We supply a large maker of above-ground pools and spas, which sells cleaning equipment with its own products and reopens our price every year. Its customers have small pools and hot tubs with no suction line. They need a cordless, hand-held underwater vacuum that picks leaves and grit off floors and steps, worked from the edge by one person.

It is a middle-priced product in which cost matters greatly, so the price must survive those yearly talks. The user empties the debris and removes the floor brush without tools. It lives in chlorinated water and sun.

It must also take a standard pool pole, which slides over a 29 mm spigot and locks on two opposed 6 mm pins. It charges on our existing 8.4 V, 1 A base, which has two contacts 21 mm apart and, square to them, two 6 mm locating pegs 52 mm apart.

The maker should be a general consumer-goods firm with plastics, rubber, metalworking and electronics assembly, and outside suppliers for castings, springs, textiles, motors, cells and finishing.

| Item | Target or limit |
|---|---|
| Volume | 50,000 a year |
| Length in use, with its own pole | 0.9 to 1.15 m |
| Longest piece when packed | 450 mm |
| Width of body | 120 mm at most |
| Dry mass | 1.5 kg at most |
| Flow, clean filter | 40 L/min at least |
| Debris held | 0.5 L |
| Run time | 25 min |
| Rated supply | 7.4 V, 34 W |
| Protection | IP68, 2 m deep |
| Water temperature | up to 40 °C |
| Finger safety | 8.6 mm probe can't reach driven parts |
| Side push at grip, nose held | 30 N |
| Drop on nose | 0.8 m |
| Hand force on any control | 15 N at most |

---

**1. What the brief loads**

I design for 46 L/min, 15% over the target, because a filling bag costs flow. Three cases size the structure:
- Water at 2 m presses with 0.02 MPa.
- A 30 N side push at the grip acts through a long lever.
- In a nose-first fall the heavy motor and battery try to run forward.

**2. Debris stops before the pump**

Water passes a mouth, a one-way flap, a mesh bag, a guard and the impeller, and leaves by a slot in each side. With the pump ahead of the bag, leaves would wrap round the vanes.

The mouth is 38 × 21 mm, about 780 mm². At 0.77 L/s that gives 1 m/s. The silicone flap keeps the dirt in when the motor stops.

The bag is 90 × 52 mm in section and no larger than its seat, so it draws straight out when full. At 112 mm long it would hold about 4,200 mm² × 112 mm = 0.47 L, short of the target. So it is 128 mm long: 4,200 mm² × 128 mm = 0.54 L, which leaves the flap room to swing inside. The extra 16 mm pushes the pump and all behind it back, but the 408 mm body still packs.

**3. Only a round pod is dry**

Sealing the whole shell would need a gasket along its faceted seam and round a cap that opens every day. Instead the shell floods, and a 62 mm pod holds motor, battery and board. Its one opening joint is a 57 × 2 mm O-ring in a 1.6 mm radial gap, a 20% squeeze. The end cap and button ring are ultrasonically welded.

A magnetic coupling would avoid a shaft seal, but it adds magnets and a second set of bearings. Two greased lip seals on the 3.17 mm shaft cost less, but they wear, and their life is not yet known.

**4. Pump and motor**

| Axis | Needed | Available |
|---|---|---|
| Impeller, direct drive | 0.055 N m at 3,300 rpm (estimate) | 0.07 N m rated, 0.22 N m stalled |
| Two wheels | none, they roll freely | plain bores on 4 mm pins |

The 42 mm impeller has six backward-curved vanes and a tip speed of 7.3 m/s. A 555-size brushed motor turns it without gears, and the motor's own bushes carry it. The shaft's flat drives the glass-filled PP hub. A moulded-in stainless bush grips the tip against the pump's forward thrust.

At about 3.6 A the motor loses some 7.5 W. It is screwed to a steel bracket that lies on the 1.8 mm floor of a flooded well in the bulkhead. The floor passes about 950 mm² × 0.25 W/m K / 1.8 mm = 0.13 W/K, and the pod's air an estimated 0.08 W/K. The can then runs 7.5 / 0.21 = 36 K above the water. No screw pierces the bulkhead inside the O-ring.

Nineteen fixed bars stand round the impeller with gaps of about 5 mm. On the inlet side, fins divide the 28 mm eye into cells that pass no ball over 7 mm.

**5. Pole beside the pod**

A pole in line with the pod would cover the charging contacts, so it runs 52 mm above the pod's axis. The glass-filled PP connector is itself the 29 mm spigot, with a sprung acetal clip for the two pins. The supplied pole fits inside it.

One long pole would break the packing limit, so there are two 318 mm sections of 25 × 1.4 mm aluminium tube. Each has a bonded and pinned 22 mm sleeve and a bought spring button.

At the lower joint the side push gives 30 N × 591 mm = 17.7 N m. The sleeve's modulus is 387 mm³, so it sees 46 MPa. The connector is weaker: 20 N m at its clip holes gives about 20 MPa nominal in reinforced PP, with a higher peak at the hole edges.

**6. Nose and cap**

Two 29 mm wheels hold the nose 1.4 mm off the floor with the pole at 45°. The cap hooks on at the top and is held below by a springy acetal catch with a flush thumb pad. Screws would break the no-tools rule. The brush bar snaps in on two barbed legs, whose 45° backs let it pull out by hand. With the pole at 45° its tufts clear the floor by 14 mm, and they touch it only from about 76°. The brush must sit lower, or the buyer must agree to steep use, which he is still to be asked.

**7. Power and wiring**

Two 18650 cells in series give 7.4 V and 2,000 mAh. One board carries the switch, the motor transistor and the charge switch. The charging contacts stay dead unless the adaptor is present, because they get wet.

Two keyed plugs serve pack and motor through 0.75 mm² wire. There are no charging leads: two spring fingers on the board wipe the contacts' tails as the tube slides on. No cable leaves the pod.

The button is a silicone dome over a 6.5 N switch. Water at 2 m pushes it with about 107 mm² × 0.02 MPa = 2.1 N, so depth can't start the motor.

**8. Making**

- **Shell, cap, duct, pod:** ASA for sunlight, injection moulded. At 50,000 a year the tools pay, and screw bosses, ribs and seats come free. They need draft and even walls.
- **Impeller, bulkhead, connector:** glass-filled PP, moulded, for stiffness in water.
- **Wheels, catch, clip, key cap:** moulded acetal, for sliding and springing.
- **Guard and carrier:** moulded ABS.
- **Flap and battery pad:** die cut from sheet.
- **Button:** pressed silicone. **Bag collar and grip:** moulded TPE. **Brush bar:** moulded PP. **Bag:** polyester mesh, heat-set and sewn.
- **Bracket, flap strip, charge fingers:** stamped.
- **Wheel pins and contacts:** headed from 316. **Impeller bush:** turned.
- **Pole tubes and sleeves:** sawn, drilled and anodised.
- **Bought:** motor, pack, seals, O-ring, screws, plugs, switch, tufts, spring buttons and spring pins.

**9. Assembly**

1. Weld the contact plate to the end cap, then end cap and button ring to the empty pod tube.
2. Fit seals and O-ring to the bulkhead, then the motor on its bracket.
3. Press on the impeller while the shaft's other end can still be backed.
4. Screw on the carrier with pack and board, and plug in the motor.
5. Slide the tube on, drive four screws and test for leaks.
6. Load the pin clip into the connector, then lay catch, guard, pod and connector in the near shell. Close the far shell and drive five screws.
7. Fit the bag, the finished nozzle and the pole.

For a new battery, take off the cap and open the five shell screws and the four bulkhead screws. The tube slides off and the pack unplugs.

**10. Check against the brief**

| Target | Verdict |
|---|---|
| 50,000 a year | The processes suit it; cycle times and number of tools to be worked out |
| Length 0.9 to 1.15 m | Met, 1.02 m |
| Packed piece 450 mm | Met, body 408 mm |
| Width 120 mm | Met, 105 mm |
| Mass 1.5 kg | Estimated 1.2 kg, to be weighed |
| Flow 40 L/min | Designed for 46, to be tested |
| Debris 0.5 L | Met, 0.54 L |
| Run time 25 min | 2.0 Ah / 3.6 A = 33 min when new, to be tested |
| 7.4 V, 34 W | Met, motor rated 7.4 V × 4.5 A = 33 W |
| IP68 at 2 m | To be tested |
| Water at 40 °C | Can near 76 °C; pack temperature to be tested |
| 8.6 mm probe | Met at outlet cage and inlet eye |
| 30 N side push | Not shown; peak stress at the clip holes and load on the hump screws to be calculated, then tested |
| Drop 0.8 m | To be tested; a collar on the pod bears on a shell wall |
| Hand force 15 N | Switch 6.5 N plus its dome; catch, clip pins and pole buttons about 5 N and brush about 10 N are estimates, to be tested |
| Standard pole and charging base | Met by size: 29 mm spigot, 6 mm pins, contacts 21 mm apart, 6.5 mm notches 52 mm apart; to be tried on both |
| Emptying and brush removal without tools | Met, thumb catch and snap-in bar |
| Chlorine and sun | To be tested |
| Price | Not costed; parts, labour and tools must be added up before we quote |

**Weak spots, all still open**

- The side push also prises the shell halves apart with up to 370 N at the connector, and mostly the hump screws resist it. If their hold in the ASA bosses proves too small, they must be longer or more.
- There is no water sensor, so running dry heats the shaft seals. If they leak, water reaches the lithium cells, so the board is to stop the motor when its current falls to the dry-running level, by a program that isn't in the model yet. That level is still to be measured and told apart from a full bag's, and the 2 m test must be repeated with worn seals. The vacuum can't be released before the program, the measurement and the test are done.
- The button is the user's only stop. Whether that is enough must be asked of the buyer.
- Acetal needs a soak test in pool chlorine. If it cracks, the catch, clip and wheels need another plastic.

design.py (build123d, millimetres) builds the pieces and their assembly, and ends with product, the parts list, where each made piece names the folder of its shop programs. Its other words: bodies: what moves as one, the first standing still; joins: how the copies of a body hold; joints: a tree, each at 0 in the pose drawn; holds_by: the pair that keeps a setting, or hand, or load; stops: copies that meet at the end of a range; rolls: how it runs on the floor; cables: drawn only; order: each copy with the way it comes from, and how far; show: about six seconds of the product at work; stands: false if it is held, hung or bolted down; comes_out: pulls right out; along: threaded on before the wire is fixed; bends: pressed aside as the other moves; limbs: a latch, tab or flap that bends as part of its piece; yearly: how many are made in a year; spec: the ratings, loads, sizes and flows of such a product; drives: what moves each axis; tools: tool points with their payload. Part 1 of 2:

FILE: design.py
"""Cordless stick vacuum for pools and spas.

Body frame: X along the pod from the nose, Y across, Z toward the pole. The button is on the near side, -Y.
"""
import math
from functools import cache

from build123d import *


ADD, CUT, KEEP = Mode.ADD, Mode.SUBTRACT, Mode.INTERSECT
UPRIGHT = (Align.CENTER, Align.CENTER, Align.MIN)
LEAN = 45  # the pole's slope in use
DRAFT, RIB_DRAFT = 1, 0.6
PILOT, CLEAR, BOSS = 2.4, 3.2, 6.2  # holes and bosses for 2.9 mm tapping screws
DIRECTOR_W, DIRECTOR_H = 0.5, 0.35  # the energy director of an ultrasonic weld

# Faceted hull, shared by shell and cap. Rows: x, top, upper crease, belly, half width
HULL = [(-10, 31.5, 10, -23.5, 50.5), (28, 36, 15, -29.5, 52), (66, 39.5, 19.5, -34.5, 52.7), (105, 41, 22, -38.5, 52.5),
        (161, 39.5, 22, -40, 51.5), (201, 36.5, 21.5, -38, 50), (241, 34.5, 20.5, -35, 48), (279, 34, 20, -32, 46.5)]
WAIST = 6.5  # height of the main crease
CROWN, SHOULDER, BAND, FLANK = 1.5, 36, 9, 12  # slopes of the facets
SHOULDER_R, BILGE_R = 7, 5.5
OUTSIDE = 55  # clear of the hull's sides

# Shell
WALL = 2.4
POLE_Z = 52
HUMP_R, HUMP_FLARE, HUMP_RAMP, HUMP_KNEE, HUMP_BLEND, HUMP_END = 20, 8, 16, 187, 150, 265
TAIL = [(-4, -89), (262.9, -32.2, 17), (274.5, 62), (-4, 62)]  # side outline of the shell's rear end
SEAM = [(27.7, 80), (27.7, -13.5, 16), (43.7, -19.2), (52, -52), (296, -52), (296, 80)]  # all that lies behind the cap
SCOOP = ((205, -37), (253, -11.5), [(-4.4, 5.5), (3.6, -4.5), (70, -4.5), (70, 5.5)])  # along a line of the flank, its section
BEVEL = ((255, -12), (267.5, 14), [(-10, 6.2), (24, -15), (50, -15), (50, 6.2)])
SLOT_X, SLOT_Z, SLOT_W, SLOT_H = 182, -5.5, 10, 59
POCKET_X, POCKET_Z, POCKET_W, POCKET_H = 254.5, -21, 7.5, 18
LUG_Y, POCKET_FLOOR = 30.5, 2
SPIGOT_OUT, SPIGOT_IN, SPIGOT_L = 2.15, 4, 8  # under the cap's skirt
HOOK_X, HOOK_L, HOOK_W, HOOK_Z = 20.4, 3.5, 14, 34.4
SEAT_X, SEAT_T, CRADLE_X, CRADLE_T = 36.4, 1.4, 202.6, 1.2  # cross walls for the bag's collar and the pod
LIP_H = 1.4  # stepped seam between the halves
HUMP_SCREWS = [(128, 43, 13), (216, POLE_Z, 17.2), (244, POLE_Z, 17.2)]  # x, z, y of the head's seat, on the far side
HUMP_BOSS = 6.6

# Nozzle
CAP_WALL, SEAM_GAP = 2, 0.15
RIM_RELIEF, RIM_RELIEF_Z = 20, 33.4  # above this height the rim leans forward, so that the cap swings freely on its hook
NOSE = [(-8.7, 50), (8.6, -21.4, 14), (27, -22.3), (40, -41), (70, -41), (70, 50)]  # side outline of the cap's face and chin
MOUTH_W, MOUTH_H, MOUTH_R, MOUTH_Z, DUCT_WALL = 38, 21, 4, 0.5, 2  # 780 mm2
WHEEL_D, WHEEL_W, WHEEL_X, WHEEL_Y, WHEEL_PLAY = 29, 10, 10.5, 37.5, 0.3
AXLE_D, AXLE_L, AXLE_HEAD_D, AXLE_HEAD_H = 4, 22, 7, 1.2
AXLE_TIGHT, KEEPER_GAP, KEEPER_T = 0.02, 0.3, 1.2  # so light a press can't craze the lug; a rib of the cap keeps even a loose pin in
BRUSH_X, BRUSH_Z, BRUSH_L, BRUSH_T, BRUSH_DEPTH, BRUSH_LEG = -1.5, 20, 58, 4.4, 8, 1.6
BARB_H, BARB_BACK = 0.75, 45  # the barb's back slopes, so that the brush pulls out by hand
TUFTS, TUFT_PITCH, TUFT_D, TUFT_SET, TUFT_OUT = 11, 4.6, 2.4, 5.5, 7.5
INLET_FACE, INLET_T, INLET_SCREW_Y, INLET_SCREW_Z = 33.2, 2, 12, 17.5
FLAP_W, FLAP_TOP, FLAP_FOOT, FLAP_R, FLAP_T, FLAP_SQUEEZE, SPACER_D = 46, 23.4, -14, 6, 1.5, 0.3, 5.4
STRIP_L, STRIP_W, STRIP_R, STRIP_T = 42, 8, 3, 1
CATCH_X, CATCH_Z, CATCH_SLOPE = 39, -28.6, 6  # underside of the catch's tip
CATCH_W, CATCH_T, CATCH_FREE, CATCH_L, CATCH_TOOTH, CATCH_TOOTH_H = 16, 1.6, 31, 48.5, 4, 1.65
THUMB_FROM, THUMB_TO, THUMB_H = 9, 25, (2.45, 2.85)  # the pad along the catch, flush with the belly
CATCH_RIBS, CATCH_RIB_T, LATCH_PLAY = (70, 85), 1.4, 0.05

# Filter bag, 0.54 L with its collar; when full it is no larger than the seat that it leaves by
BAG_Z, BAG_T, BAG_FROM, BAG_TO, BAG_END_R = 2.5, 0.5, 39, 166.8, 6
BAG_W, BAG_H = 90, 52
BAG_CORNERS = [(42.2, 13, 20), (32.8, BAG_H / 2, 8)]  # between its side and its top: y, z, radius
SEAT_PLAY, SEAT_LAP = 0.2, 1.5  # round the bag, and under the collar's flange
COLLAR_T, COLLAR_L, COLLAR_WALL = 2, 14, 1.2
COLLAR_LIP_H, COLLAR_LIP_T = 1.9, 0.65  # it leans in at 45 degrees; the duct bends it back by 0.7, and the latch has 0.2 of play
PULL_Y, PULL_W, PULL_L = 28, 2.4, 4  # two bars across the collar, to draw the bag out by

# Pump
GUARD_X, GUARD_T, GUARD_DISH, EYE_D, GUARD_FINS = 171.5, 2, 3, 28, 8
IMPELLER_D, IMPELLER_X, VANE_H, DISC_T, HUB_D, HUB_L = 42, 177.5, 7, 2, 9, 11.8
CAGE_D, CAGE_BARS, BAR_L, BAR_T, BAR_SLANT = 50, 19, 3.5, 1.8, 45  # fixed guide bars behind the outlets; their gaps of 5 mm stop a child's finger
BUSH_D, BUSH_L, BUSH_BORE, BUSH_WAIST_D, BUSH_WAIST_L, BUSH_CHAMFER = 5.6, 5, 3.15, 4.8, 1.3, 0.2  # 0.02 tight on the shaft
VANES, VANE_T, VANE_ROOT_R, VANE_WRAP = 6, 1.5, 10, 62
BULKHEAD_X, BULKHEAD_T, FLANGE_D, PLUG_L = 190, 2.2, 64.4, 9
WELL_R, WELL_FLOOR, HEAD_POCKET_D, HEAD_POCKET_H = 22, 1.8, 6.2, 2.7  # a flooded well, whose floor cools the motor's bracket
DOWEL_D, DOWEL_L, DOWEL_Y, PEG_Y = 3, 5, 34, -14  # they clock the tube and the bracket to the bulkhead
EAR_Y, EAR_Z, EAR_D, EAR_END = 29.5, 17, 6.2, 202
SEAL_D, SEAL_W, ORING_BORE, ORING_CORD, GLAND_L = 9, 3, 57, 2, 3
LEAD_IN, LEAD_IN_L, PLUG_PLAY = 20, 2, 0.1  # the tube's mouth is wider than the O-ring
MOTOR_X, MOTOR_D, MOTOR_L, MOTOR_BOSS_D, MOTOR_BOSS_L, MOTOR_HOLES = 203, 35.8, 57, 13, 4.5, 25  # 555-size can motor
SHAFT_D, SHAFT_L, SHAFT_FLAT, FLAT_L, TERMINAL_Z = 3.17, 25, 1.1, 12, 13
MOTOR_THREAD_L = 4.4
BRACKET_T, BRACKET_W, BRACKET_R, BRACKET_PITCH, BRACKET_BEND_R, MOTOR_CLEAR = 1.5, 40, 5, 30.4, 1.5, 3.4
TONGUE_W, TONGUE_R, TONGUE_Y, TONGUE_END, TONGUE_SCREWS = 16, 3, 22, 290, (272.5, 285.5)

# Pod
POD_D, POD_WALL, POD_SEAM, POD_END, POD_STEP = 62, 2.2, 381, 398, 2.5
POD_FRONT, POD_CORES_MEET, BORE_DRAFT = BULKHEAD_X + BULKHEAD_T, 366, 0.55
POD_COLLAR_X, POD_COLLAR_D, POD_COLLAR_T, CAP_KEY_W = CRADLE_X + CRADLE_T + 0.1, 67, 2.2, 3  # the collar bears on the shell's cradle in a fall on the nose
POD_CONE_L, POD_END_D, NOTCH_D, NOTCH_Y, NOTCH_DEPTH = 8.5, 45, 6.5, 26, 10
PLATE_D, PLATE_T, PAD_H, PAD_GAP, PAD_GROOVE_Z, PAD_GROOVE_W = 36, 1.5, 1, 7, 10, 1.2
CONTACT_Z, CONTACT_D, CONTACT_L, CONTACT_HEAD_D, CONTACT_HEAD_H = 10.5, 3.5, 20, 7, 1.2
CONTACT_GROOVE_D, CONTACT_GROOVES = 2.9, [(-4, -3), (-2, -1)]  # the plate shrinks into them and holds
CUP_D, CUP_BORE, CUP_FLOOR, CUP_L = 8.8, 6.4, 3, 7  # potted cups round the contacts, which also clock the plate
BUTTON_X, RING_D, BUTTON_D, BUTTON_TRAVEL = 282.5, 30, 18.8, 1
BUTTON_SEAT, BUTTON_RIM_T, BUTTON_BOSS_D, BUTTON_BOSS_TOP, BUTTON_TOP, RING_FLUTES = 31.5, 2, 26, 33.1, 37.5, 24  # heights

# Inside the pod
CARRIER_FROM, CARRIER_TO, CARRIER_T, CARRIER_PLAY, FOOT_Z = 269, 365.5, 2, 0.25, 21.5
PACK_X, PACK_Y, PACK_L, PACK_W, PACK_T = 328, 10.5, 70, 37.4, 19  # two 18650 cells side by side
PAD_L, PAD_W, PAD_R, PAD_T = 40, 12, 2, 10  # foam, which the pod's wall squeezes by 25 to 33 %
PACK_HOOKS, PACK_HOOK_W, HOOK_REACH = (310, 346), 7.5, 4
BOARD_Y, BOARD_T, BOARD_END = 8, 1.6, 86  # the board's origin is the middle of its switch
BOARD = [(-9, -20, 2), (BOARD_END, -20, 2), (BOARD_END, 20, 2), (15, 20, 2), (15, 7.5, 1), (-9, 7.5, 2)]
BOARD_SCREWS, BOARD_POSTS = [(-4, -15), (71, 15)], [(0, 0), (40, 0), (71, -15)]
SWITCH_W, SWITCH_H, SWITCH_PINS, KEY_D, KEY_H, KEY_CAP_H, KEY_GAP = 10, 4, (7.62, 10.16), 4.4, 2.4, 11.5, 0.6
# Side-entry sockets: poles, pitch, width, depth, height, mouth to pins, mouth to peg; and where each mouth lies and looks
SOCKETS = {"motor": (2, 3, 9.65, 9.9, 5.6, 8.92, 4.6), "battery": (3, 3, 12.65, 9.9, 5.6, 8.92, 4.6)}
SOCKET_AT = {"motor": (15, 13.5, 180), "battery": (BOARD_END, 0, 0)}
PLUG_IN, PLUG_OUT = 6, 7
# Two spring fingers on the board wipe the contacts' tails as the tube slides on; each is bent FINGER_FREE further than it sits, and presses with 1 N
FINGER_W, FINGER_T, FINGER_FOOT, FINGER_R, FINGER_SLOPE, FINGER_RAMP, FINGER_FREE = 4, 0.3, 9.5, 1, 35, 6, 6
FINGER_HOLE_X, FINGER_HOLE_D = 3, 1.5  # the die's pilot
TAB_X, TAB_Y, TAB_W, TAB_L, TAB_R, TAB_HOLE_D = 7, 2.8, 0.8, 2.6, 0.6, 1.4  # two solder tabs through the board take each finger's force

# Pole. The connector's 29 mm spigot and 6 mm pins take a standard pool pole
CONNECTOR_D, CONNECTOR_FROM, CONNECTOR_TO, CONNECTOR_COLLAR_D = 29, 199, 381, 35
CLIP_X, CLIP_PIN_D, CLIP_SPAN, CLIP_L, CLIP_W, CLIP_T, CLIP_OPEN = 291, 6, 37.2, 28, 11, 1.6, 10.8  # as moulded; the bore closes each arm by 0.6, and 5 N push a pin flush
CLIP_PLAY = 0.35  # a side, in its hole
POLE_D, POLE_WALL, POLE_X, SECTION_L = 25, 1.4, 366, 318
POLE_PLAY = 0.15  # a side, in the connector
SLEEVE_D, SLEEVE_WALL, SLEEVE_L, LOCK_PIN_D, LOCK_PIN_X = 22, 1.2, 90, 3, 30
STUD_D, STUD_H, STUD_BACK, STUD_HOLE_D = 7, 6.2, 20, 7.5
DISH_R, DISH_DEPTH = 9, 2.9  # the hollow round the stud takes a fingertip
SNAP_PLAY = 0.22  # a sprung pin bears on one side of its hole
LEAF_W, LEAF_T, LEAF_Y, LEAF_L, LEAF_TIP, LEAF_R, LEAF_BRIDGE, LEAF_BEND = 9, 0.5, 8.8, 28, 6, 2, 3, 75
GRIP_X, GRIP_L, GRIP_END_T = 905, 104, 2.2
GRIP_SEAT = POLE_X + 2 * SECTION_L - GRIP_X  # the tube ends before the grip's end rounds off


def sin(degrees):
    return math.sin(math.radians(degrees))


def cos(degrees):
    return math.cos(math.radians(degrees))


def tan(degrees):
    return math.tan(math.radians(degrees))


def across(x):
    """The cross plane at x: sketch axes Y and Z."""
    return Plane.YZ.offset(x)


def beside(y):
    """The side plane at y, looking out of the near side: sketch axes X and Z."""
    return Plane.XZ.offset(-y)


def shrunk(corners, inset):
    """Anticlockwise corners (u, v) or (u, v, radius), with every side moved inward."""
    moved = []
    for before, here, after in zip(corners[-1:] + corners[:-1], corners, corners[1:] + corners[:1]):
        a, b = (Vector(here[:2]) - Vector(before[:2])).normalized(), (Vector(after[:2]) - Vector(here[:2])).normalized()
        point = Vector(here[:2]) + Vector(0, 0, 1).cross(a + b) * (inset / (1 + a.dot(b)))
        moved.append((point.X, point.Y, *(r - inset * math.copysign(1, a.cross(b).Z) for r in here[2:])))
    return moved


def outline(corners, plane=Plane.XY):
    """A face through corners (u, v), rounded where they are (u, v, radius)."""
    runs = []
    for before, here, after in zip(corners[-1:] + corners[:-1], corners, corners[1:] + corners[:1]):
        point = Vector(here[:2])
        if len(here) == 2:
            runs.append([point])
            continue
        a, b = (Vector(before[:2]) - point).normalized(), (Vector(after[:2]) - point).normalized()
        half, r = a.get_angle(b) / 2, here[2]
        runs.append([point + a * (r / tan(half)), point + (a + b).normalized() * (r / sin(half) - r), point + b * (r / tan(half))])
    edges = []
    for run, following in zip(runs, runs[1:] + runs[:1]):
        edges += [Edge.make_three_point_arc(*run)] if len(run) == 3 else []
        edges.append(Edge.make_line(run[-1], following[0]))
    return plane * Face(Wire(edges))


def box_corners(u0, u1, v0, v1, *radius):
    return [(u0, v0, *radius), (u1, v0, *radius), (u1, v1, *radius), (u0, v1, *radius)]


def flipped(corners):
    """The other half of a symmetric outline."""
    return [(u, -v, *radius) for u, v, *radius in corners[::-1]]


def four(u, v):
    return [(u, v), (-u, v), (-u, -v), (u, -v)]


def pilot(depth, mouth=PILOT):
    """A cored hole that runs from z = 0 down, and narrows by its pin's draft."""
    return Solid.make_cone(mouth / 2, mouth / 2 - depth * tan(RIB_DRAFT), depth, Plane(origin=(0, 0, 0), z_dir=(0, 0, -1)))


def director(r):
    """The section of an energy director at radius r, as (r, z) below a face at z = 0. It is drawn as moulded, sunk into the face that it melts into."""
    return [(r - DIRECTOR_W / 2, 0), (r, -DIRECTOR_H), (r + DIRECTOR_W / 2, 0)]


def bag_corners(grown, crown=0):
    """The bag's section about its own middle, grown all round; with crown, its top and bottom have draft toward the sides."""
    side = [*flipped(BAG_CORNERS), (BAG_W / 2, 0, 20), *BAG_CORNERS, *[(0, BAG_H / 2 + crown)] * bool(crown)]
    return shrunk([*side, *[(-y, -z, *radius) for y, z, *radius in side]], -grown)


def wedge(corners, depth, side=-1, start=0):
    """A rib drawn in side view at its free edge, which thickens toward its root, depth away along Y."""
    with BuildPart() as rib:
        root = outline(shrunk(corners, -depth * tan(RIB_DRAFT)), beside(start + side * depth))
        extrude(root, depth, dir=(0, -side, 0), taper=RIB_DRAFT)
    return rib.part


# ---------------------------------------------------------------- the hull

def hull_row(x):
    a, b = next(pair for pair in zip(HULL, HULL[1:]) if pair[1][0] >= x)
    return tuple(p + (q - p) * (x - a[0]) / (b[0] - a[0]) for p, q in zip(a, b))


def hull_section(row, inset, reach=None):
    """The faceted section; with reach, only its near half, which runs so far past the middle."""
    x, top, crease, belly, half = row
    crease_y = half - (crease - WAIST) * tan(BAND)
    top_y = (crease_y - (top - crease) * tan(SHOULDER)) / (1 - tan(CROWN) * tan(SHOULDER))
    belly_y = (half - (WAIST - belly) * tan(FLANK)) / (1 - tan(CROWN) * tan(FLANK))
    near = [(-top_y, top - top_y * tan(CROWN), SHOULDER_R), (-crease_y, crease), (-half, WAIST), (-belly_y, belly + belly_y * tan(CROWN), BILGE_R)]
    corners = shrunk([(0, top), *near, (0, belly), *[(-y, *rest) for y, *rest in near[::-1]]], inset)
    if reach is not None:
        corners = [(reach, corners[0][1] + reach * tan(CROWN)), *corners[1:5], (reach, corners[5][1] - reach * tan(CROWN))]
    return outline(corners, across(x))


def hump_section(x, inset, reach=None):
    """The hump's section: a round top on flaring sides, which ramps up to the pole's height."""
    blend = HUMP_BLEND * tan(HUMP_RAMP / 2)
    into = min(max(HUMP_KNEE + blend - x, 0), HUMP_BLEND * sin(HUMP_RAMP))
    centre = POLE_Z - (HUMP_BLEND - math.sqrt(HUMP_BLEND ** 2 - into ** 2)) - max(HUMP_KNEE + blend - x - into, 0) * tan(HUMP_RAMP)
    r, foot = HUMP_R - inset, 25
    side = [(-r * cos(HUMP_FLARE), centre + r * sin(HUMP_FLARE)), (-r / cos(HUMP_FLARE) - foot * tan(HUMP_FLARE), centre - foot)]
    with BuildLine(across(x)) as rim:
        if reach is None:
            other = [(-y, z) for y, z in side]
            ThreePointArc(other[0], (0, centre + r), side[0])
            Polyline(*side, *other[::-1])
        else:
            top = (reach, centre + math.sqrt(r * r - reach * reach))
            ThreePointArc(top, (-r * cos(45), centre + r * sin(45)), side[0])
            Polyline(*side, (reach, centre - foot), top)
    return Face(rim.line.wires()[0])


@cache
def hull(inset, reach=None):
    with BuildPart() as body:
        loft([hull_section(row, inset, reach) for row in HULL])
    return body.part


@cache
def hump(inset, reach):
    with BuildPart() as body:
        loft([hump_section(x, inset, reach) for x in range(61, 278, 12)])
        extrude(outline(box_corners(0, HUMP_END - inset, -50, 100), beside(2)), OUTSIDE, dir=(0, -1, 0), taper=DRAFT, mode=KEEP)
    return body.part


def side_prism(corners, inset):
    """A side outline drawn through the near half, with draft."""
    with BuildPart() as prism:
        extrude(outline(shrunk(corners, inset - 2 * tan(DRAFT)), beside(2)), OUTSIDE + 2, dir=(0, -1, 0), taper=DRAFT)
    return prism.part


def flank_cut(start, end, section, inset):
    """A facet cut along a line that lies on the near flank."""
    a, b = (Vector(x, (WAIST - z) * tan(FLANK) - hull_row(x)[4], z) for x, z in (start, end))
    along = (b - a).normalized()
    plane = Plane(a - along * 40, x_dir=along.cross(Vector(0, -cos(FLANK), -sin(FLANK))), z_dir=-along)
    with BuildPart() as cut:
        extrude(outline(shrunk(section, -inset), plane), 140, dir=along)
    return cut.part


def skin(inset, reach):
    """The near half of the shell's skin, or of a surface so far inside it."""
    with BuildPart() as body:
        add(hull(inset, reach))
        add(side_prism(TAIL, inset), mode=KEEP)
        add(flank_cut(*SCOOP, inset), mode=CUT)
        add(flank_cut(*BEVEL, inset), mode=CUT)
        add(side_prism(SEAM, inset), mode=KEEP)
        add(hump(inset, reach))
    return body.part


def seam_band(outer, inner, depth):
    """A strip of the wall's edge along the top and the belly, drawn toward the near side."""
    def middle(inset):
        main, top = (part(inset, 0).faces().filter_by(Plane.XZ).sort_by(Axis.Y)[-1] for part in (hull, hump))
        return main + top
    with BuildPart() as band:
        strip = middle(outer) - middle(inner)
        for x0, x1, z0, z1 in ((42, 258, 0, 80), (100, 244, -50, 0)):
            extrude(strip & outline(box_corners(x0 - depth, x1 + depth, z0, z1), Plane.XZ), depth, dir=(0, -1, 0))
    return band.part


CATCH_AT = Pos(CATCH_X, 0, CATCH_Z) * Rot(0, CATCH_SLOPE, 0)


@cache
def shell_outside():
    """A solid near half with all that the outside shows."""
    with BuildPart() as half:
        add(skin(0, 0))
        with BuildPart() as spigot:
            add(hull(SPIGOT_OUT, 0))
            add(side_prism(SEAM, -SPIGOT_L), mode=KEEP)
            extrude(outline(box_corners(0, 56, -60, 60), beside(2)), OUTSIDE + 2, dir=(0, -1, 0), mode=KEEP)
        hook = [(HOOK_X - 0.4, HOOK_Z - 2), (HOOK_X + HOOK_L, HOOK_Z - 2), (HOOK_X + HOOK_L, HOOK_Z), (HOOK_X + HOOK_L - 1, HOOK_Z)]
        extrude(outline(hook, Plane.XZ), HOOK_W / 2, dir=(0, -1, 0), taper=DRAFT)
        with BuildSketch(beside(-OUTSIDE)), Locations((SLOT_X, SLOT_Z)):  # outlet
            RectangleRounded(SLOT_W + 0.2, SLOT_H + 0.2, 3.5)
        extrude(amount=-27, taper=DRAFT, mode=CUT)
        with BuildSketch(beside(-LUG_Y - POCKET_FLOOR - 0.1)), Locations((POCKET_X, POCKET_Z)):  # screw pocket
            SlotOverall(POCKET_H, POCKET_W, rotation=90)
        extrude(amount=16, taper=-RIB_DRAFT, mode=CUT)
        with Locations(beside(-LUG_Y)), Locations((POCKET_X, POCKET_Z)):
            Cylinder(CLEAR / 2, 8, mode=CUT)
    return half.part


@cache
def shell_room():
    """The hollow of the near half, less its ribs and cross walls, and with its openings."""
    with BuildPart() as room:
        add(skin(WALL, 1))
        with BuildPart() as throat:
            add(hull(SPIGOT_IN, 1))
            extrude(outline(box_corners(10, 58, -60, 60), beside(2)), OUTSIDE + 2, dir=(0, -1, 0), mode=KEEP)
        # Seat for the bag's collar, with a shelf that keeps the catch out of the suction
        shelf, leg = BAG_Z - BAG_H / 2 - 0.75, CATCH_RIBS[0]
        add(wedge([(SEAT_X, 50), (SEAT_X, shelf - 1.15), (53.8, shelf - 1.15), (leg, -28.4), (leg, -42), (leg + CATCH_RIB_T, -42), (leg + CATCH_RIB_T, -27.4),
                   (54, shelf), (SEAT_X + SEAT_T, shelf), (SEAT_X + SEAT_T, 50)], OUTSIDE + 2, start=2), mode=CUT)
        add(wedge(box_corners(CATCH_RIBS[1], CATCH_RIBS[1] + CATCH_RIB_T, -42, -30), OUTSIDE + 2, start=2), mode=CUT)
        # Groove for the guard
        with BuildPart(mode=CUT) as groove:
            for x in (GUARD_X - 1.7, GUARD_X + GUARD_T + 0.7):
                add(wedge(box_corners(x, x + 1, -50, 80), OUTSIDE + 2, start=2))
            extrude(hull_section(hull_row(GUARD_X - 4), WALL + 2.6), 10, dir=(1, 0, 0), mode=CUT)
            extrude(hump_section(GUARD_X - 4, WALL + 2), 10, dir=(1, 0, 0), mode=CUT)
        # Cradle for the pod and the connector
        add(wedge(box_corners(CRADLE_X, CRADLE_X + CRADLE_T, -50, 80), OUTSIDE + 2, start=2), mode=CUT)
        with BuildSketch(beside(-LUG_Y - 0.1)), Locations((POCKET_X, POCKET_Z)):
            SlotOverall(POCKET_H + 3.6, POCKET_W + 3.6, rotation=90)
        extrude(amount=18, taper=-RIB_DRAFT, mode=CUT)
        with BuildPart() as openings:
            with BuildSketch(across(CRADLE_X - 2)):
                Circle(POD_D / 2 + 0.2)
                with Locations((0, POLE_Z)):
                    Circle(CONNECTOR_D / 2 + 0.15)
            extrude(amount=80)
            extrude(Pos(0, 0, BAG_Z) * outline(bag_corners(SEAT_PLAY, crown=0.35), across(SEAT_X - 2)), 6, dir=(1, 0, 0))
            window = CATCH_X + THUMB_TO + 0.4  # for the catch's arm and its thumb pad
            extrude(outline([(34, -37), (window, -37), (window, -29.5), (48, -26.2), (34, -26.2)], beside(1)), CATCH_W / 2 + 1.4, dir=(0, -1, 0), taper=DRAFT)
            with Locations(CATCH_AT * Pos((CATCH_FREE + CATCH_L) / 2, 0, CATCH_T / 2)):
                Box(CATCH_L - CATCH_FREE + 2, CATCH_W + 0.4, CATCH_T + 2 * LATCH_PLAY)
            split(bisect_by=beside(1), keep=Keep.TOP)
    return room.part


@cache
def shell_sides(near):
    """The outside and the hollow of one half, each with that half's screw bosses, on the near side."""
    with BuildPart() as outside:
        add(shell_outside())
        for x, z, seat in [] if near else HUMP_SCREWS:
            with BuildSketch(beside(-seat)), Locations((x, z)):
                Circle(3)
            extrude(amount=10, taper=-DRAFT, mode=CUT)
    with BuildPart() as room:
        add(shell_room())
        for x, z, seat in HUMP_SCREWS:
            with Locations(Plane.XZ), Locations((x, z)):
                Cone(HUMP_BOSS / 2, HUMP_BOSS / 2 + 24 * tan(RIB_DRAFT), 24, align=UPRIGHT, mode=CUT)
            if not near:
                with Locations(beside(2 - seat)), Locations((x, z)):
                    Cone(4.7, 4.9, 10, align=UPRIGHT, mode=CUT)
            with Locations(Plane((x, 0.5, z), z_dir=(0, 1, 0))):
                add(pilot(max(seat, 15.8) + 0.5) if near else pilot(seat + 2, CLEAR + 0.4))
        if near:
            add(seam_band(1.1, 3, LIP_H + 0.2))
    return outside.part, room.part


def shell_lip():
    return seam_band(1.25, WALL - 0.1, LIP_H)


def make_near_shell():
    outside, room = shell_sides(near=True)
    with BuildPart() as shell:
        add(outside)
        add(room, mode=CUT)
    return shell.part


def make_far_shell():
    outside, room = shell_sides(near=False)
    with BuildPart() as shell:
        add(outside)
        add(room, mode=CUT)
        mirror(about=Plane.XZ, mode=Mode.REPLACE)
        add(shell_lip())
    return shell.part


# ---------------------------------------------------------------- nozzle

@cache
def behind_cap():
    with BuildPart() as region:
        extrude(outline(shrunk(SEAM, -SEAM_GAP), Plane.XZ), OUTSIDE + 30, both=True, taper=DRAFT)
    return region.part


def nose(inset):
    with BuildPart() as body:
        add(hull(inset))
        extrude(outline(shrunk(NOSE, inset), Plane.XZ), OUTSIDE, both=True, mode=KEEP)
    return body.part


def cap_windows(reach=6):
    """The windows for the hook above and the catch below.."""
    with BuildPart() as windows:
        with BuildSketch(Plane.XY.offset(HOOK_Z - 3)), Locations((HOOK_X + HOOK_L / 2 + 0.1, 0)):
            RectangleRounded(HOOK_L, HOOK_W + 0.6, 0.3)
        extrude(amount=reach)
        tooth = box_corners(CATCH_X - 0.5, CATCH_X + CATCH_TOOTH + LATCH_PLAY, -CATCH_W / 2, CATCH_W / 2, 0.3)
        extrude(outline(tooth, Plane.XY.offset(CATCH_Z + 2)), reach + 2, dir=(0, 0, -1))
    return windows.part


AXLE_SEAT = WHEEL_Y - WHEEL_W / 2 - WHEEL_PLAY
AXLE_HEAD = WHEEL_Y + WHEEL_W / 2 + WHEEL_PLAY
AXLE_FLOOR = AXLE_HEAD - AXLE_L
CAP_RIM = SEAM[0][0] - SEAM_GAP
BRUSH_FLOOR = BRUSH_X + BRUSH_DEPTH + 0.1
INLET_SCREWS = [(INLET_SCREW_Y, INLET_SCREW_Z), (-INLET_SCREW_Y, INLET_SCREW_Z)]


@cache
def cap_sides():
    """The cap's outside with its openings, and its hollow less the brush pocket, the bosses and the ribs that keep the wheel pins in."""
    with BuildPart() as outside:
        add(nose(0))
        with BuildSketch(across(-6)):
            with Locations((0, MOUTH_Z)):
                RectangleRounded(MOUTH_W + 2 * DUCT_WALL + 1, MOUTH_H + 2 * DUCT_WALL + 1, MOUTH_R + DUCT_WALL + 0.5)
            with Locations((WHEEL_Y, -1.3), (-WHEEL_Y, -1.3)):
                RectangleRounded(WHEEL_W + 2, WHEEL_D, 1.5)
        extrude(amount=20, taper=RIB_DRAFT, mode=CUT)
        with BuildSketch(across(BRUSH_FLOOR)), Locations((0, BRUSH_Z)):
            Rectangle(BRUSH_L + 0.1, BRUSH_T + 0.1)
        extrude(amount=-12, taper=-RIB_DRAFT, mode=CUT)
        with Locations(*[(BRUSH_FLOOR + 1, side * (BRUSH_L / 2 - 1.35), BRUSH_Z) for side in (1, -1)]):
            Box(3, 2.8, BRUSH_T + 0.1, mode=CUT)
    with BuildPart() as room:
        add(nose(CAP_WALL))
        add(behind_cap())
        relief = [(CAP_RIM + 2, RIM_RELIEF_Z - 2 / tan(RIM_RELIEF)), (CAP_RIM + 2, RIM_RELIEF_Z + 3), (CAP_RIM - 3 * tan(RIM_RELIEF), RIM_RELIEF_Z + 3)]
        extrude(outline(relief, Plane.XZ), OUTSIDE + 20, both=True)
        with BuildSketch(across(-5)), Locations((0, BRUSH_Z)):
            RectangleRounded(BRUSH_L + 4.2, BRUSH_T + 5.4, 1.5)
        extrude(amount=BRUSH_FLOOR + 6.8, taper=RIB_DRAFT, mode=CUT)
        with Locations(across(BRUSH_X)), Locations(*INLET_SCREWS):
            Cone(BOSS / 2 + 0.05, BOSS / 2 - 0.25, INLET_FACE - INLET_T - BRUSH_X, align=UPRIGHT, mode=CUT)
        keeper = AXLE_HEAD + AXLE_HEAD_H + KEEPER_GAP - WHEEL_X * tan(RIB_DRAFT)
        with BuildSketch(across(0)), GridLocations(keeper + OUTSIDE, 0, 2, 1):
            Rectangle(OUTSIDE - keeper, KEEPER_T + 0.3)
        extrude(amount=WHEEL_X + AXLE_HEAD_D / 2, taper=RIB_DRAFT, mode=CUT)
        with Locations(across(INLET_FACE - INLET_T + 0.5)), Locations(*INLET_SCREWS):
            add(pilot(INLET_FACE - INLET_T - BRUSH_FLOOR - 1.5))
    return outside.part, room.part


def make_nozzle_cap():
    outside, room = cap_sides()
    with BuildPart() as cap:
        add(outside)
        add(room, mode=CUT)
        add(cap_windows(), mode=CUT)
    return cap.part


def duct_mouth():
    """The duct ends just behind the cap's slanted face."""
    (x0, z0), (x1, z1, _) = shrunk(NOSE, 0.5)[:2]
    return Plane((x0, 0, z0), z_dir=(z0 - z1, 0, x1 - x0))


def make_inlet_duct():
    """The duct from the mouth to the flap."""
    flange = INLET_FACE - INLET_T
    with BuildPart() as duct:
        extrude(Pos(0, 0, BAG_Z) * outline(bag_corners(-1), across(flange)), INLET_T, dir=(1, 0, 0))
        with BuildSketch(across(flange)), Locations((0, MOUTH_Z)):
            RectangleRounded(MOUTH_W + 2 * DUCT_WALL + 0.7, MOUTH_H + 2 * DUCT_WALL + 0.7, MOUTH_R + DUCT_WALL)
        extrude(amount=-flange - 2, taper=RIB_DRAFT)
        with BuildPart():  # lugs for the wheel pins
            extrude(outline([(WHEEL_X - 4.2, -4.2, 4), (flange, -4.6), (flange, 4.6), (WHEEL_X - 4.2, 4.2, 4)], Plane.XZ), OUTSIDE, both=True)
            tip, root = (AXLE_SEAT + (x - WHEEL_X) * tan(RIB_DRAFT) for x in (0, INLET_FACE))
            extrude(outline([(0, -tip), (INLET_FACE, -root), (INLET_FACE, root), (0, tip)]), 10, both=True, mode=KEEP)
        with BuildSketch(across(INLET_FACE)), Locations((0, MOUTH_Z)):
            RectangleRounded(MOUTH_W + 0.7, MOUTH_H + 0.7, MOUTH_R)
        extrude(amount=-INLET_FACE - 3, taper=RIB_DRAFT, mode=CUT)
        with BuildSketch(across(INLET_FACE)), GridLocations(AXLE_SEAT + AXLE_FLOOR - 1, 0, 2, 1):  # the lugs are cored
            RectangleRounded(AXLE_SEAT - AXLE_FLOOR - 2.4, 5.2, 1)
        extrude(amount=WHEEL_X + 4.5 - INLET_FACE, taper=DRAFT, mode=CUT)
        with BuildSketch(across(INLET_FACE)), Locations(*INLET_SCREWS):
            Circle(SPACER_D / 2)
        extrude(amount=FLAP_T - FLAP_SQUEEZE)
        with Locations(across(INLET_FACE)), Locations(*INLET_SCREWS):
            Cylinder(CLEAR / 2, 6, mode=CUT)
        for side in (1, -1):
            with Locations(Plane((WHEEL_X, side * AXLE_SEAT, 0), z_dir=(0, side, 0))):
                CounterSinkHole((AXLE_D - AXLE_TIGHT) / 2, AXLE_D / 2 + 0.3, AXLE_SEAT - AXLE_FLOOR)
        split(bisect_by=duct_mouth())
    return duct.part


def make_wheel():
    r, w, bore = WHEEL_D / 2, WHEEL_W / 2, AXLE_D / 2 + 0.1
    half = [(bore + 0.4, w), (4, w), (4.1, 1, 0.6), (r - 2.5, 1, 0.6), (r - 2.4, w - 0.5), (r - 0.1, w - 0.5, 1.5)]
    with BuildPart() as wheel:
        revolve(outline([(bore, w - 0.4), *half, (r, 0), *flipped(half), (bore + WHEEL_W * tan(RIB_DRAFT), 0.3 - w)], Plane.XZ), Axis.Z)
    return wheel.part


def make_wheel_pin():
    r = AXLE_D / 2
    with BuildPart() as pin:
        revolve(outline([(0, -AXLE_L), (r - 0.4, -AXLE_L), (r, 0.8 - AXLE_L), (r, 0), (AXLE_HEAD_D / 2, 0), (AXLE_HEAD_D / 2, AXLE_HEAD_H, 0.5), (0, AXLE_HEAD_H)], Plane.XZ), Axis.Z)
    return pin.part


def make_brush_bar():
    """The bar that holds the tufts; a barbed leg at each end snaps behind the cap's pocket, and lets go at a pull on the tufts."""
    end, barb = BRUSH_L / 2, BRUSH_DEPTH + 2
    crest = barb + BARB_H / tan(BARB_BACK)
    half = [(0, end, 0.5), (barb, end), (crest, end + BARB_H), (crest + 0.5, end + BARB_H), (crest + 2.5, end - 0.3), (crest + 2.5, end - BRUSH_LEG),
            (1.6, end - BRUSH_LEG, 0.5), (1.6, end - BRUSH_LEG - 1.7, 0.5), (BRUSH_DEPTH, end - BRUSH_LEG - 1.7, 0.5)]
    with BuildPart() as bar:
        extrude(outline([*half, *flipped(half)]), BRUSH_T / 2, both=True)
        with BuildSketch(Plane.YZ), GridLocations(TUFT_PITCH, 0, TUFTS, 1):
            Circle(TUFT_D / 2)
        extrude(amount=TUFT_SET, mode=CUT)
    return bar.part


def make_tuft():
    with BuildPart() as tuft:
        with BuildSketch(across(-TUFT_OUT)):
            Circle(TUFT_D / 2 + 0.05)
        extrude(amount=TUFT_OUT + TUFT_SET)
    return tuft.part


def make_flap():
    """One-way flap, with its origin between its screws.."""
    with BuildPart() as flap:
        extrude(outline(box_corners(-FLAP_W / 2, FLAP_W / 2, FLAP_FOOT - INLET_SCREW_Z, FLAP_TOP - INLET_SCREW_Z, FLAP_R)), FLAP_T)
        with GridLocations(2 * INLET_SCREW_Y, 0, 2, 1):
            Hole(SPACER_D / 2 + 0.1)
    return flap.part


def make_flap_strip():
    with BuildPart() as strip:
        with BuildSketch():
            RectangleRounded(STRIP_L, STRIP_W, STRIP_R)
            with GridLocations(2 * INLET_SCREW_Y, 0, 2, 1):
                Circle(CLEAR / 2, mode=CUT)
        extrude(amount=STRIP_T)
    return strip.part


def make_catch():
    """A springy arm: its tooth holds the cap's tail, a thumb on its pad frees it with 5 N, and its T-head sits between two ribs of the shell.."""
    w, gap = CATCH_W / 2, (CATCH_W / 2 + 5) * tan(RIB_DRAFT) + LATCH_PLAY
    head = [(x - CATCH_X) / cos(CATCH_SLOPE) for x in (CATCH_RIBS[0] + CATCH_RIB_T + gap, CATCH_RIBS[1] - gap - CATCH_T * sin(CATCH_SLOPE))]
    half = [(0, w, 0.5), (head[0], w, 0.2), (head[0], w + 3, 1), (head[1], w + 3, 1), (head[1], w, 0.2), (CATCH_L, w, 0.5)]
    with BuildPart() as catch:
        extrude(outline([*flipped(half[::-1]), *half[::-1]]), CATCH_T)
        extrude(outline([(0.5, 0), (CATCH_TOOTH - 0.8, -CATCH_TOOTH_H), (CATCH_TOOTH, -CATCH_TOOTH_H), (CATCH_TOOTH, 0)], Plane.XZ), w - 0.5, both=True)
        extrude(outline([(-1, CATCH_T - 0.7), (CATCH_TOOTH, CATCH_T), (-1, CATCH_T)], Plane.XZ), CATCH_W, both=True, mode=CUT)
        with BuildPart():
            extrude(outline(box_corners(THUMB_FROM, THUMB_TO, 0.2 - w, w - 0.2, 1.5)), 4, dir=(0, 0, -1), taper=2)
            extrude(outline([(THUMB_FROM, -THUMB_H[0]), (THUMB_TO, -THUMB_H[1]), (THUMB_TO, 1), (THUMB_FROM, 1)], Plane.XZ), CATCH_W, both=True, mode=KEEP)
        extrude(outline(box_corners(THUMB_FROM + 1.4, THUMB_TO - 1.4, 1.6 - w, w - 1.6, 1), Plane.XY.offset(CATCH_T)), CATCH_T + THUMB_H[0] - 1.4, dir=(0, 0, -1), taper=2, mode=CUT)
    return catch.part


# ---------------------------------------------------------------- filter

def bag_form(inset):
    """The filled bag; or its inside, which runs past the mouth."""
    start = BAG_FROM - 6 * inset
    with BuildPart() as form:
        extrude(outline(bag_corners(-inset), across(start)), BAG_TO - inset - start, dir=(1, 0, 0))
        fillet(form.edges().group_by(Axis.X)[-1], BAG_END_R - inset)
    return form.part


def make_bag_panel():
    with BuildPart() as panel:
        add(bag_form(0))
        add(bag_form(BAG_T), mode=CUT)
        split(bisect_by=Plane.XY)
    return panel.part


def lip_cone(grown):
    """What the collar's lip encloses, grown all round."""
    with BuildPart() as cone:
        loft([outline(bag_corners(grown - BAG_T - COLLAR_WALL - z), Plane.XY.offset(-COLLAR_T - z)) for z in (0, COLLAR_LIP_H)], ruled=True)
    return cone.part


def make_bag_collar():
    """Stiff elastomer, 90 Shore A: its flange hangs the bag in the shell, and the water in the bag presses its lip on the duct.."""
    front = Plane.XY.offset(-COLLAR_T)
    with BuildPart() as collar:
        extrude(outline(bag_corners(SEAT_PLAY + SEAT_LAP), front), COLLAR_T)
        extrude(outline(bag_corners(0)), BAG_FROM - SEAT_X - 0.3)  # pilot in the shell's seat
        extrude(outline(bag_corners(-BAG_T)), COLLAR_L - COLLAR_T)
        with BuildPart(mode=CUT):
            extrude(outline(bag_corners(-BAG_T - COLLAR_WALL), front), COLLAR_L)
            with BuildSketch(front), GridLocations(2 * PULL_Y, 0, 2, 1):
                Rectangle(PULL_W, BAG_H)
            extrude(amount=PULL_L, taper=DRAFT, mode=CUT)
        with BuildPart():
            add(lip_cone(COLLAR_LIP_T / cos(45)))
            add(lip_cone(0), mode=CUT)
    return collar.part


# ---------------------------------------------------------------- pump

def make_guard():
    """The wall between bag and impeller."""
    face, eye, rim = GUARD_X + GUARD_DISH + GUARD_T, EYE_D / 2, CAGE_D / 2 + 1
    with BuildPart() as guard:
        extrude(hull_section(hull_row(GUARD_X), WALL + 0.25), GUARD_T, dir=(1, 0, 0))
        extrude(hump_section(GUARD_X, WALL + 0.3), GUARD_T, dir=(1, 0, 0))
        revolve(outline([(GUARD_X + 1, 0), (face, 0), (face, rim, 1), (GUARD_X + 1, rim + 4)]), Axis.X)
        revolve(outline([(GUARD_X - 1, 0), (face + 1, 0), (face + 1, eye), (face - GUARD_T, eye, 1.5), (face - GUARD_T, rim - 1, 1), (GUARD_X - 1, rim + 3)]), Axis.X, mode=CUT)
        with BuildSketch(across(face - 0.5)):
            with PolarLocations((rim - 2) / 2, GUARD_FINS):
                Rectangle(rim - 2, 1.4)
            Circle(2)
        extrude(amount=GUARD_X - 4 - face, taper=RIB_DRAFT)
    return guard.part


def vane():
    """A backward-curved vane's section."""
    tip, root = IMPELLER_D / 2 - VANE_T / 2 - 0.1, VANE_ROOT_R
    with BuildSketch(across(VANE_H)) as section:
        with BuildLine() as camber:
            ThreePointArc(*[(r * cos(a), -r * sin(a)) for r, a in ((root, 0), ((root + tip) / 2, VANE_WRAP / 2), (tip, VANE_WRAP))])
        SlotArc(camber.edges()[0], VANE_T)
    return section.sketch


def make_impeller_bush():
    """Knurled and waisted."""
    r, bore, c, waist = BUSH_D / 2, BUSH_BORE / 2, BUSH_CHAMFER, (BUSH_L - BUSH_WAIST_L) / 2
    with BuildPart() as bush:
        revolve(outline([(bore, 0), (r, 0), (r, waist), (BUSH_WAIST_D / 2, waist), (BUSH_WAIST_D / 2, BUSH_L - waist), (r, BUSH_L - waist), (r, BUSH_L),
                         (bore + c, BUSH_L), (bore, BUSH_L - 2 * c)], Plane.XZ), Axis.Z)
    return bush.part


BUSH_AT = Pos(BUSH_L, 0, 0) * Plane.ZY.location


def shaft_socket(x, play):
    """The D-shaped section of the hub's bore."""
    with BuildSketch(across(x)) as socket:
        Circle(SHAFT_D / 2 + play)
        with Locations((0, SHAFT_FLAT + play + 1)):
            Rectangle(2 * SHAFT_D, 2, mode=CUT)
    return socket.sketch


def make_impeller():
    """It slips over the shaft's flat, which drives it, before its bush is pressed on the shaft's tip.."""
    with BuildPart() as impeller:
        revolve(outline([(0, 0), (HUB_L, 0), (HUB_L, HUB_D / 2 - 0.05), (VANE_H + DISC_T, HUB_D / 2), (VANE_H + DISC_T, IMPELLER_D / 2),
                         (VANE_H, IMPELLER_D / 2), (VANE_H, HUB_D / 2, 1.5), (0, HUB_D / 2 - 0.15, 0.8)]), Axis.X)
        blade = extrude(vane(), VANE_H, dir=(-1, 0, 0), taper=DRAFT, mode=Mode.PRIVATE)
        add([blade.rotate(Axis.X, k * 360 / VANES) for k in range(VANES)])
        extrude(shaft_socket(BUSH_L, 0.05), HUB_L - BUSH_L, mode=CUT)
        loft([shaft_socket(HUB_L - 1, 0.05), shaft_socket(HUB_L, 0.6)], ruled=True, mode=CUT)
        with Locations(BUSH_AT):
            add(make_impeller_bush(), mode=CUT)
            Cylinder(BUSH_WAIST_D / 2 - 0.2, BUSH_L, align=UPRIGHT, mode=CUT)
    return impeller.part


BORE_R = POD_D / 2 - POD_WALL
PLUG_R = BORE_R - PLUG_PLAY
GLAND_R = PLUG_R + 0.8 * ORING_CORD  # the O-ring is squeezed by a fifth
GLAND_X = POD_FRONT + LEAD_IN_L  # a step of the plug keeps it behind the lead-in
EARS = [*four(EAR_Y, EAR_Z), (DOWEL_Y, 0)]
BRACKET_X = MOTOR_X - BRACKET_T
SEALS_END, MOTOR_PILOT_R = POD_FRONT + 2 * SEAL_W + 0.2, MOTOR_BOSS_D / 2 + 0.05
BRACKET_SCREWS, MOTOR_SCREWS = four(BRACKET_PITCH / 2, BRACKET_PITCH / 2), [(0, MOTOR_HOLES / 2), (0, -MOTOR_HOLES / 2)]


def cooling_well():
    """The flooded hollow of the bulkhead, less the bosses and the covers of the motor's screws."""
    floor = BRACKET_X - WELL_FLOOR
    with BuildPart() as well:
        revolve(outline([(BULKHEAD_X, SEAL_D / 2 + 2.1), (SEALS_END - 3, SEAL_D / 2 + 2.2), (SEALS_END - 1, MOTOR_PILOT_R + 2), (floor, MOTOR_PILOT_R + 2.05),
                         (floor, WELL_R - 0.2), (BULKHEAD_X, WELL_R)]), Axis.X)
        with Locations(across(BULKHEAD_X)), Locations(*BRACKET_SCREWS):
            Cone(BOSS / 2 - 0.15, BOSS / 2, floor - BULKHEAD_X, align=UPRIGHT, mode=CUT)
        with Locations(across(floor - HEAD_POCKET_H)), Locations(*MOTOR_SCREWS):
            Cone(HEAD_POCKET_D / 2 + 1.6, HEAD_POCKET_D / 2 + 1.7, HEAD_POCKET_H, align=UPRIGHT, mode=CUT)
    return well.part


def make_bulkhead():
    """Closes the pod."""
    back, seals, end, spigot, land = POD_FRONT, SEALS_END, POD_FRONT + PLUG_L, MOTOR_PILOT_R, GLAND_R - PLUG_PLAY
    with BuildPart() as bulkhead:
        revolve(outline([(BULKHEAD_X, 2.2), (back, 2.2), (back, SEAL_D / 2), (seals - 0.4, SEAL_D / 2), (seals, SEAL_D / 2 + 0.4), (seals, spigot),
                         (BRACKET_X - 0.4, spigot), (BRACKET_X, spigot + 0.35), (BRACKET_X, WELL_R + 2.1, 0.5), (back, WELL_R + 2.3, 0.6),
                         (back, PLUG_R - 2.1, 0.6), (end, PLUG_R - 1.9), (end, PLUG_R - 0.7), (end - 1.5, PLUG_R - 0.07), (GLAND_X, PLUG_R),
                         (GLAND_X, land), (back, land + 0.03), (back, FLANGE_D / 2), (BULKHEAD_X, FLANGE_D / 2)]), Axis.X)
        add(cooling_well(), mode=CUT)
        with Locations(across(BRACKET_X - HEAD_POCKET_H)), Locations(*MOTOR_SCREWS):
            Cone(HEAD_POCKET_D / 2 - 0.05, HEAD_POCKET_D / 2, HEAD_POCKET_H, align=UPRIGHT, mode=CUT)
        with Locations(across(BRACKET_X)):
            with Locations(*BRACKET_SCREWS):
                add(pilot(BRACKET_X - back), mode=CUT)
            with Locations((PEG_Y, 0)):
                Cone(DOWEL_D / 2 - 0.05, DOWEL_D / 2 - 0.3, BRACKET_T - 0.2, align=UPRIGHT)
        with BuildSketch(across(BULKHEAD_X)), Locations(*EARS):
            Circle(EAR_D / 2 + 0.3)
        extrude(amount=BULKHEAD_T)
        with Locations(across(BULKHEAD_X)), Locations(*four(EAR_Y, EAR_Z)):
            Cylinder(CLEAR / 2, BULKHEAD_T, align=UPRIGHT, mode=CUT)
        dowel = DOWEL_D / 2
        revolve(outline([(back, DOWEL_Y), (back + DOWEL_L, DOWEL_Y), (back + DOWEL_L, DOWEL_Y + dowel - 0.5), (back + DOWEL_L - 0.8, DOWEL_Y + dowel - 0.1), (back, DOWEL_Y + dowel - 0.05)]),
                Axis((0, DOWEL_Y, 0), (1, 0, 0)))
        with BuildSketch(across(BULKHEAD_X)), PolarLocations((CAGE_D / 2 + WELL_R) / 2 + 0.15, CAGE_BARS):
            SlotOverall(BAR_L, BAR_T, rotation=BAR_SLANT)
        extrude(amount=IMPELLER_X - 0.5 - BULKHEAD_X, taper=RIB_DRAFT)
    return bulkhead.part


def make_shaft_seal():
    r, lip = SEAL_D / 2 + 0.11, SHAFT_D / 2 - 0.08
    with BuildPart() as seal:
        revolve(outline([(0, r), (0, r - 1), (SEAL_W - 0.8, r - 1), (SEAL_W - 0.8, lip + 1), (0.3, lip + 0.8), (0.3, lip + 0.2), (0.7, lip),
                         (SEAL_W, lip + 0.4), (SEAL_W, r)]), Axis.X)
    return seal.part


def make_motor_can():
    """The motor's fixed part, with its face at x = 0."""
    r, boss, bush = MOTOR_D / 2, MOTOR_BOSS_D / 2, SHAFT_D / 2 + 0.02
    with BuildPart() as can:
        revolve(outline([(-MOTOR_BOSS_L, bush), (4, bush), (4, 12), (4.5, 12), (4.5, 12.5), (MOTOR_L - 3, 12.5), (MOTOR_L - 3, bush), (MOTOR_L + 4, bush),
                         (MOTOR_L + 4, boss, 1), (MOTOR_L, boss), (MOTOR_L, r, 0.5), (0, r, 1), (0, boss), (-MOTOR_BOSS_L, boss, 0.8)]), Axis.X)
        with BuildSketch(Plane.YZ), GridLocations(0, MOTOR_HOLES, 1, 2):
            Circle(1.5)
        extrude(amount=MOTOR_THREAD_L, mode=CUT)
        with BuildSketch(across(MOTOR_L)), GridLocations(0, 2 * TERMINAL_Z, 1, 2):
            Rectangle(0.6, 4.8)
        extrude(amount=7)
    return can.part


def make_motor_rotor():
    r = SHAFT_D / 2
    with BuildPart() as rotor:
        revolve(outline([(-SHAFT_L, 0), (MOTOR_L + 4.5, 0), (MOTOR_L + 4.5, r), (MOTOR_L - 3.1, r), (MOTOR_L - 3.1, 4), (44, 4), (44, 9), (40, 12), (10, 12),
                         (6, 9), (6, 3), (4.1, 3), (4.1, r), (0.3 - SHAFT_L, r), (-SHAFT_L, r - 0.3)]), Axis.X)
        with Locations((FLAT_L / 2 - SHAFT_L, 0, SHAFT_FLAT + 1)):
            Box(FLAT_L, 4, 2, mode=CUT)
    return rotor.part

def make_motor_bracket():
    """Holds the motor on the dry side of the bulkhead and passes its heat to it."""
    r, t, edge = BRACKET_BEND_R, BRACKET_T, BRACKET_W / 2
    with BuildPart() as bracket:
        with BuildSketch(Plane.YZ):
            RectangleRounded(BRACKET_W, BRACKET_W, BRACKET_R)
            Circle(MOTOR_BOSS_D / 2 + 0.1, mode=CUT)
            with GridLocations(0, MOTOR_HOLES, 1, 2):
                Circle(MOTOR_CLEAR / 2, mode=CUT)
            with GridLocations(BRACKET_PITCH, BRACKET_PITCH, 2, 2):
                Circle(CLEAR / 2, mode=CUT)
            with Locations((PEG_Y, 0)):
                Circle(DOWEL_D / 2, mode=CUT)
        extrude(amount=t)
        end = TONGUE_END - BRACKET_X
        extrude(outline([(0, edge), (t, edge), (t, TONGUE_Y, r), (end, TONGUE_Y), (end, TONGUE_Y + t), (0, TONGUE_Y + t, r + t)]), TONGUE_W / 2, both=True)
        fillet(bracket.edges().filter_by(Axis.Y).group_by(Axis.X)[-1], TONGUE_R)
        with Locations(beside(TONGUE_Y)), Locations(*[(x - BRACKET_X, 0) for x in TONGUE_SCREWS]):
            Cylinder(CLEAR / 2, 4 * t, mode=CUT)
    return bracket.part


# ---------------------------------------------------------------- pod

def bore_at(x):
    """The pod's bore narrows from the gland to the carrier's far end."""
    return BORE_R - (x - GLAND_X - GLAND_L) * tan(BORE_DRAFT)


POD_BORE = [(POD_FRONT, GLAND_R + LEAD_IN_L * tan(LEAD_IN)), (GLAND_X, GLAND_R), (GLAND_X + GLAND_L, GLAND_R), (GLAND_X + GLAND_L, BORE_R),
            (POD_CORES_MEET, bore_at(POD_CORES_MEET)), (POD_CORES_MEET + 4, BORE_R - 0.2), (POD_SEAM + POD_STEP, BORE_R)]


def make_pod_tube():
    r, flange, lip = POD_D / 2, FLANGE_D / 2, POD_D / 2 - 1.15
    with BuildPart() as tube:
        revolve(outline([*POD_BORE, (POD_SEAM + POD_STEP, lip - 0.3), (POD_SEAM + POD_STEP - 0.5, lip), (POD_SEAM, lip), (POD_SEAM, r), (EAR_END, r), (EAR_END, flange + 0.1), (POD_FRONT, flange)]), Axis.X)
        with Locations((POD_SEAM + POD_STEP, lip, 0)):  # notch for the end cap's key
            Box(2 * POD_STEP, 4, CAP_KEY_W + 0.2, mode=CUT)
        with BuildPart():  # the collar follows the draft of the shell's cradle
            front, edge, lean = POD_COLLAR_X, POD_COLLAR_D / 2 + 1, (POD_COLLAR_D / 2 + 1) * tan(RIB_DRAFT)
            half = [(front + POD_COLLAR_T - lean, edge), (front + lean, edge)]
            extrude(outline([(front, 0), *flipped(half), (front + POD_COLLAR_T, 0), *half]), edge, both=True)
            revolve(outline(box_corners(front - 1, front + POD_COLLAR_T + 1, r - 1, POD_COLLAR_D / 2)), Axis.X, mode=KEEP)
        with Locations(across(POD_FRONT)), Locations(*EARS):  # ears for the bulkhead's screws and dowel
            Cone(EAR_D / 2, EAR_D / 2 + 0.1, EAR_END - POD_FRONT, align=UPRIGHT)
        with Locations(*[Plane((POD_FRONT, y, z), z_dir=(-1, 0, 0)) for y, z in four(EAR_Y, EAR_Z)]):
            add(pilot(EAR_END - POD_FRONT), mode=CUT)
        with Locations(Plane((POD_FRONT, DOWEL_Y, 0), z_dir=(-1, 0, 0))):
            add(pilot(EAR_END - POD_FRONT, DOWEL_D + 0.05), mode=CUT)
        # Lugs for the shell's screws, and the button's boss
        with BuildPart():
            with BuildSketch(Plane.XZ), Locations((POCKET_X, POCKET_Z)):
                Circle(BOSS / 2 + 0.2)
            extrude(amount=LUG_Y, both=True, taper=RIB_DRAFT)
            with BuildSketch(beside(-20)), Locations((BUTTON_X, 0)):
                Circle(BUTTON_BOSS_D / 2 + 0.1)
            extrude(amount=BUTTON_BOSS_TOP - 20, taper=RIB_DRAFT)
            with Locations(across(BUTTON_X)):
                Cylinder(r - 1, 100, mode=CUT)
        for side in (1, -1):
            with Locations(Plane((POCKET_X, side * LUG_Y, POCKET_Z), z_dir=(0, side, 0))):
                add(pilot(8.3), mode=CUT)
        with Locations(beside(-BUTTON_BOSS_TOP)), Locations((BUTTON_X, 0)):
            Cylinder(BUTTON_BOSS_D / 2 - 1.4, 2 * (BUTTON_BOSS_TOP - BUTTON_SEAT), mode=CUT)
        with Locations(beside(-24)), Locations((BUTTON_X, 0)):
            Cone(8.6, 8.8, 10, align=UPRIGHT, mode=CUT)
    return tube.part


def make_end_cap():
    """Welded on the tube; the charging base hooks into its two notches."""
    r, end, cone = POD_D / 2, POD_END - POD_SEAM, POD_END - POD_SEAM - POD_CONE_L
    ledge, notches = end - PLATE_T - 1.8, [(NOTCH_Y, 0), (-NOTCH_Y, 0)]
    with BuildPart() as cap:
        revolve(outline([(0, r), *[(x, y) for y, x in director(r - 0.55)[::-1]], (0, r - 1.1), (POD_STEP + 0.1, r - 1.1), (POD_STEP + 0.1, BORE_R), (cone - 1, BORE_R - 0.1, 2), (end - POD_WALL, POD_END_D / 2 - 1, 1),
                         (end - POD_WALL, PLATE_D / 2 + 2.4), (ledge, PLATE_D / 2 + 1.4), (ledge, 0), (end - PLATE_T, 0),
                         (end - PLATE_T, PLATE_D / 2 + 0.05), (end, PLATE_D / 2 + 0.05), (end, POD_END_D / 2, 3), (cone, r - 0.1, 4)]), Axis.X)
        with BuildSketch(across(ledge)):  # takes the plate's cups
            SlotOverall(2 * CONTACT_Z + CUP_D + 0.2, CUP_D + 0.2, rotation=90)
        extrude(amount=end - ledge, mode=CUT)
        extrude(outline([(0.3, r - 1), (0.8, BORE_R + 0.1), (POD_STEP + 0.2, BORE_R + 0.1), (POD_STEP + 0.2, r - 1)]), CAP_KEY_W / 2, both=True)  # key
        with BuildPart():
            with Locations(across(end - NOTCH_DEPTH - 2)), Locations(*notches):
                Cone(NOTCH_D / 2 + 1.7, NOTCH_D / 2 + 1.9, NOTCH_DEPTH + 2, align=UPRIGHT)
            revolve(outline([(0, 0), (end - 1, 0), (end - 1, POD_END_D / 2 - 0.5), (cone - 0.5, r - 1), (0, r - 1)]), Axis.X, mode=KEEP)
        with Locations(across(end - NOTCH_DEPTH)), Locations(*notches):
            Cone(NOTCH_D / 2 - 0.1, NOTCH_D / 2 + 0.1, NOTCH_DEPTH + 1, align=UPRIGHT, mode=CUT)
    return cap.part


CONTACT_SEAT = PLATE_T + PAD_H - CONTACT_HEAD_H + 0.4


def make_contact(grooved=True):
    r = CONTACT_D / 2
    with BuildPart() as contact:
        revolve(outline([(0, -CONTACT_L), (r - 0.3, -CONTACT_L), (r, 0.5 - CONTACT_L), (r, 0), (CONTACT_HEAD_D / 2, 0), (CONTACT_HEAD_D / 2, CONTACT_HEAD_H, 0.4), (0, CONTACT_HEAD_H)], Plane.XZ), Axis.Z)
        for low, high in CONTACT_GROOVES if grooved else []:
            revolve(outline(box_corners(CONTACT_GROOVE_D / 2, r + 1, low, high), Plane.XZ), Axis.Z, mode=CUT)
    return contact.part


CONTACTS = [(0, CONTACT_Z), (0, -CONTACT_Z)]


def make_contact_plate():
    """Two raised, grooved pads with a drain between them, moulded round the charging contacts."""
    r = PLATE_D / 2
    with BuildPart() as plate:
        revolve(outline([(0, 0), *director(r - 1.3), (r, 0), (r, PLATE_T), (0, PLATE_T)], Plane.XZ), Axis.Z)
        with BuildSketch(Plane.XY.offset(PLATE_T)) as pads:
            Circle(r - 0.6)
            Rectangle(PLATE_D, PAD_GAP, mode=CUT)
            fillet(pads.vertices(), 2)
        extrude(amount=PAD_H)
        with BuildSketch(Plane.XY.offset(PLATE_T + PAD_H)), GridLocations(0, 2 * PAD_GROOVE_Z, 1, 2):
            Rectangle(PLATE_D, PAD_GROOVE_W)
        extrude(amount=-0.7, mode=CUT)
        with BuildSketch(), Locations(*CONTACTS):
            Circle(CUP_D / 2)
        extrude(amount=-CUP_L, taper=DRAFT)
        with Locations(*CONTACTS):
            with Locations((0, 0, -CUP_L)):
                Cone(CUP_BORE / 2, CUP_BORE / 2 - 0.1, CUP_L - CUP_FLOOR, align=UPRIGHT, mode=CUT)
            with Locations((0, 0, CONTACT_SEAT)):
                add(make_contact(), mode=CUT)
    return plate.part
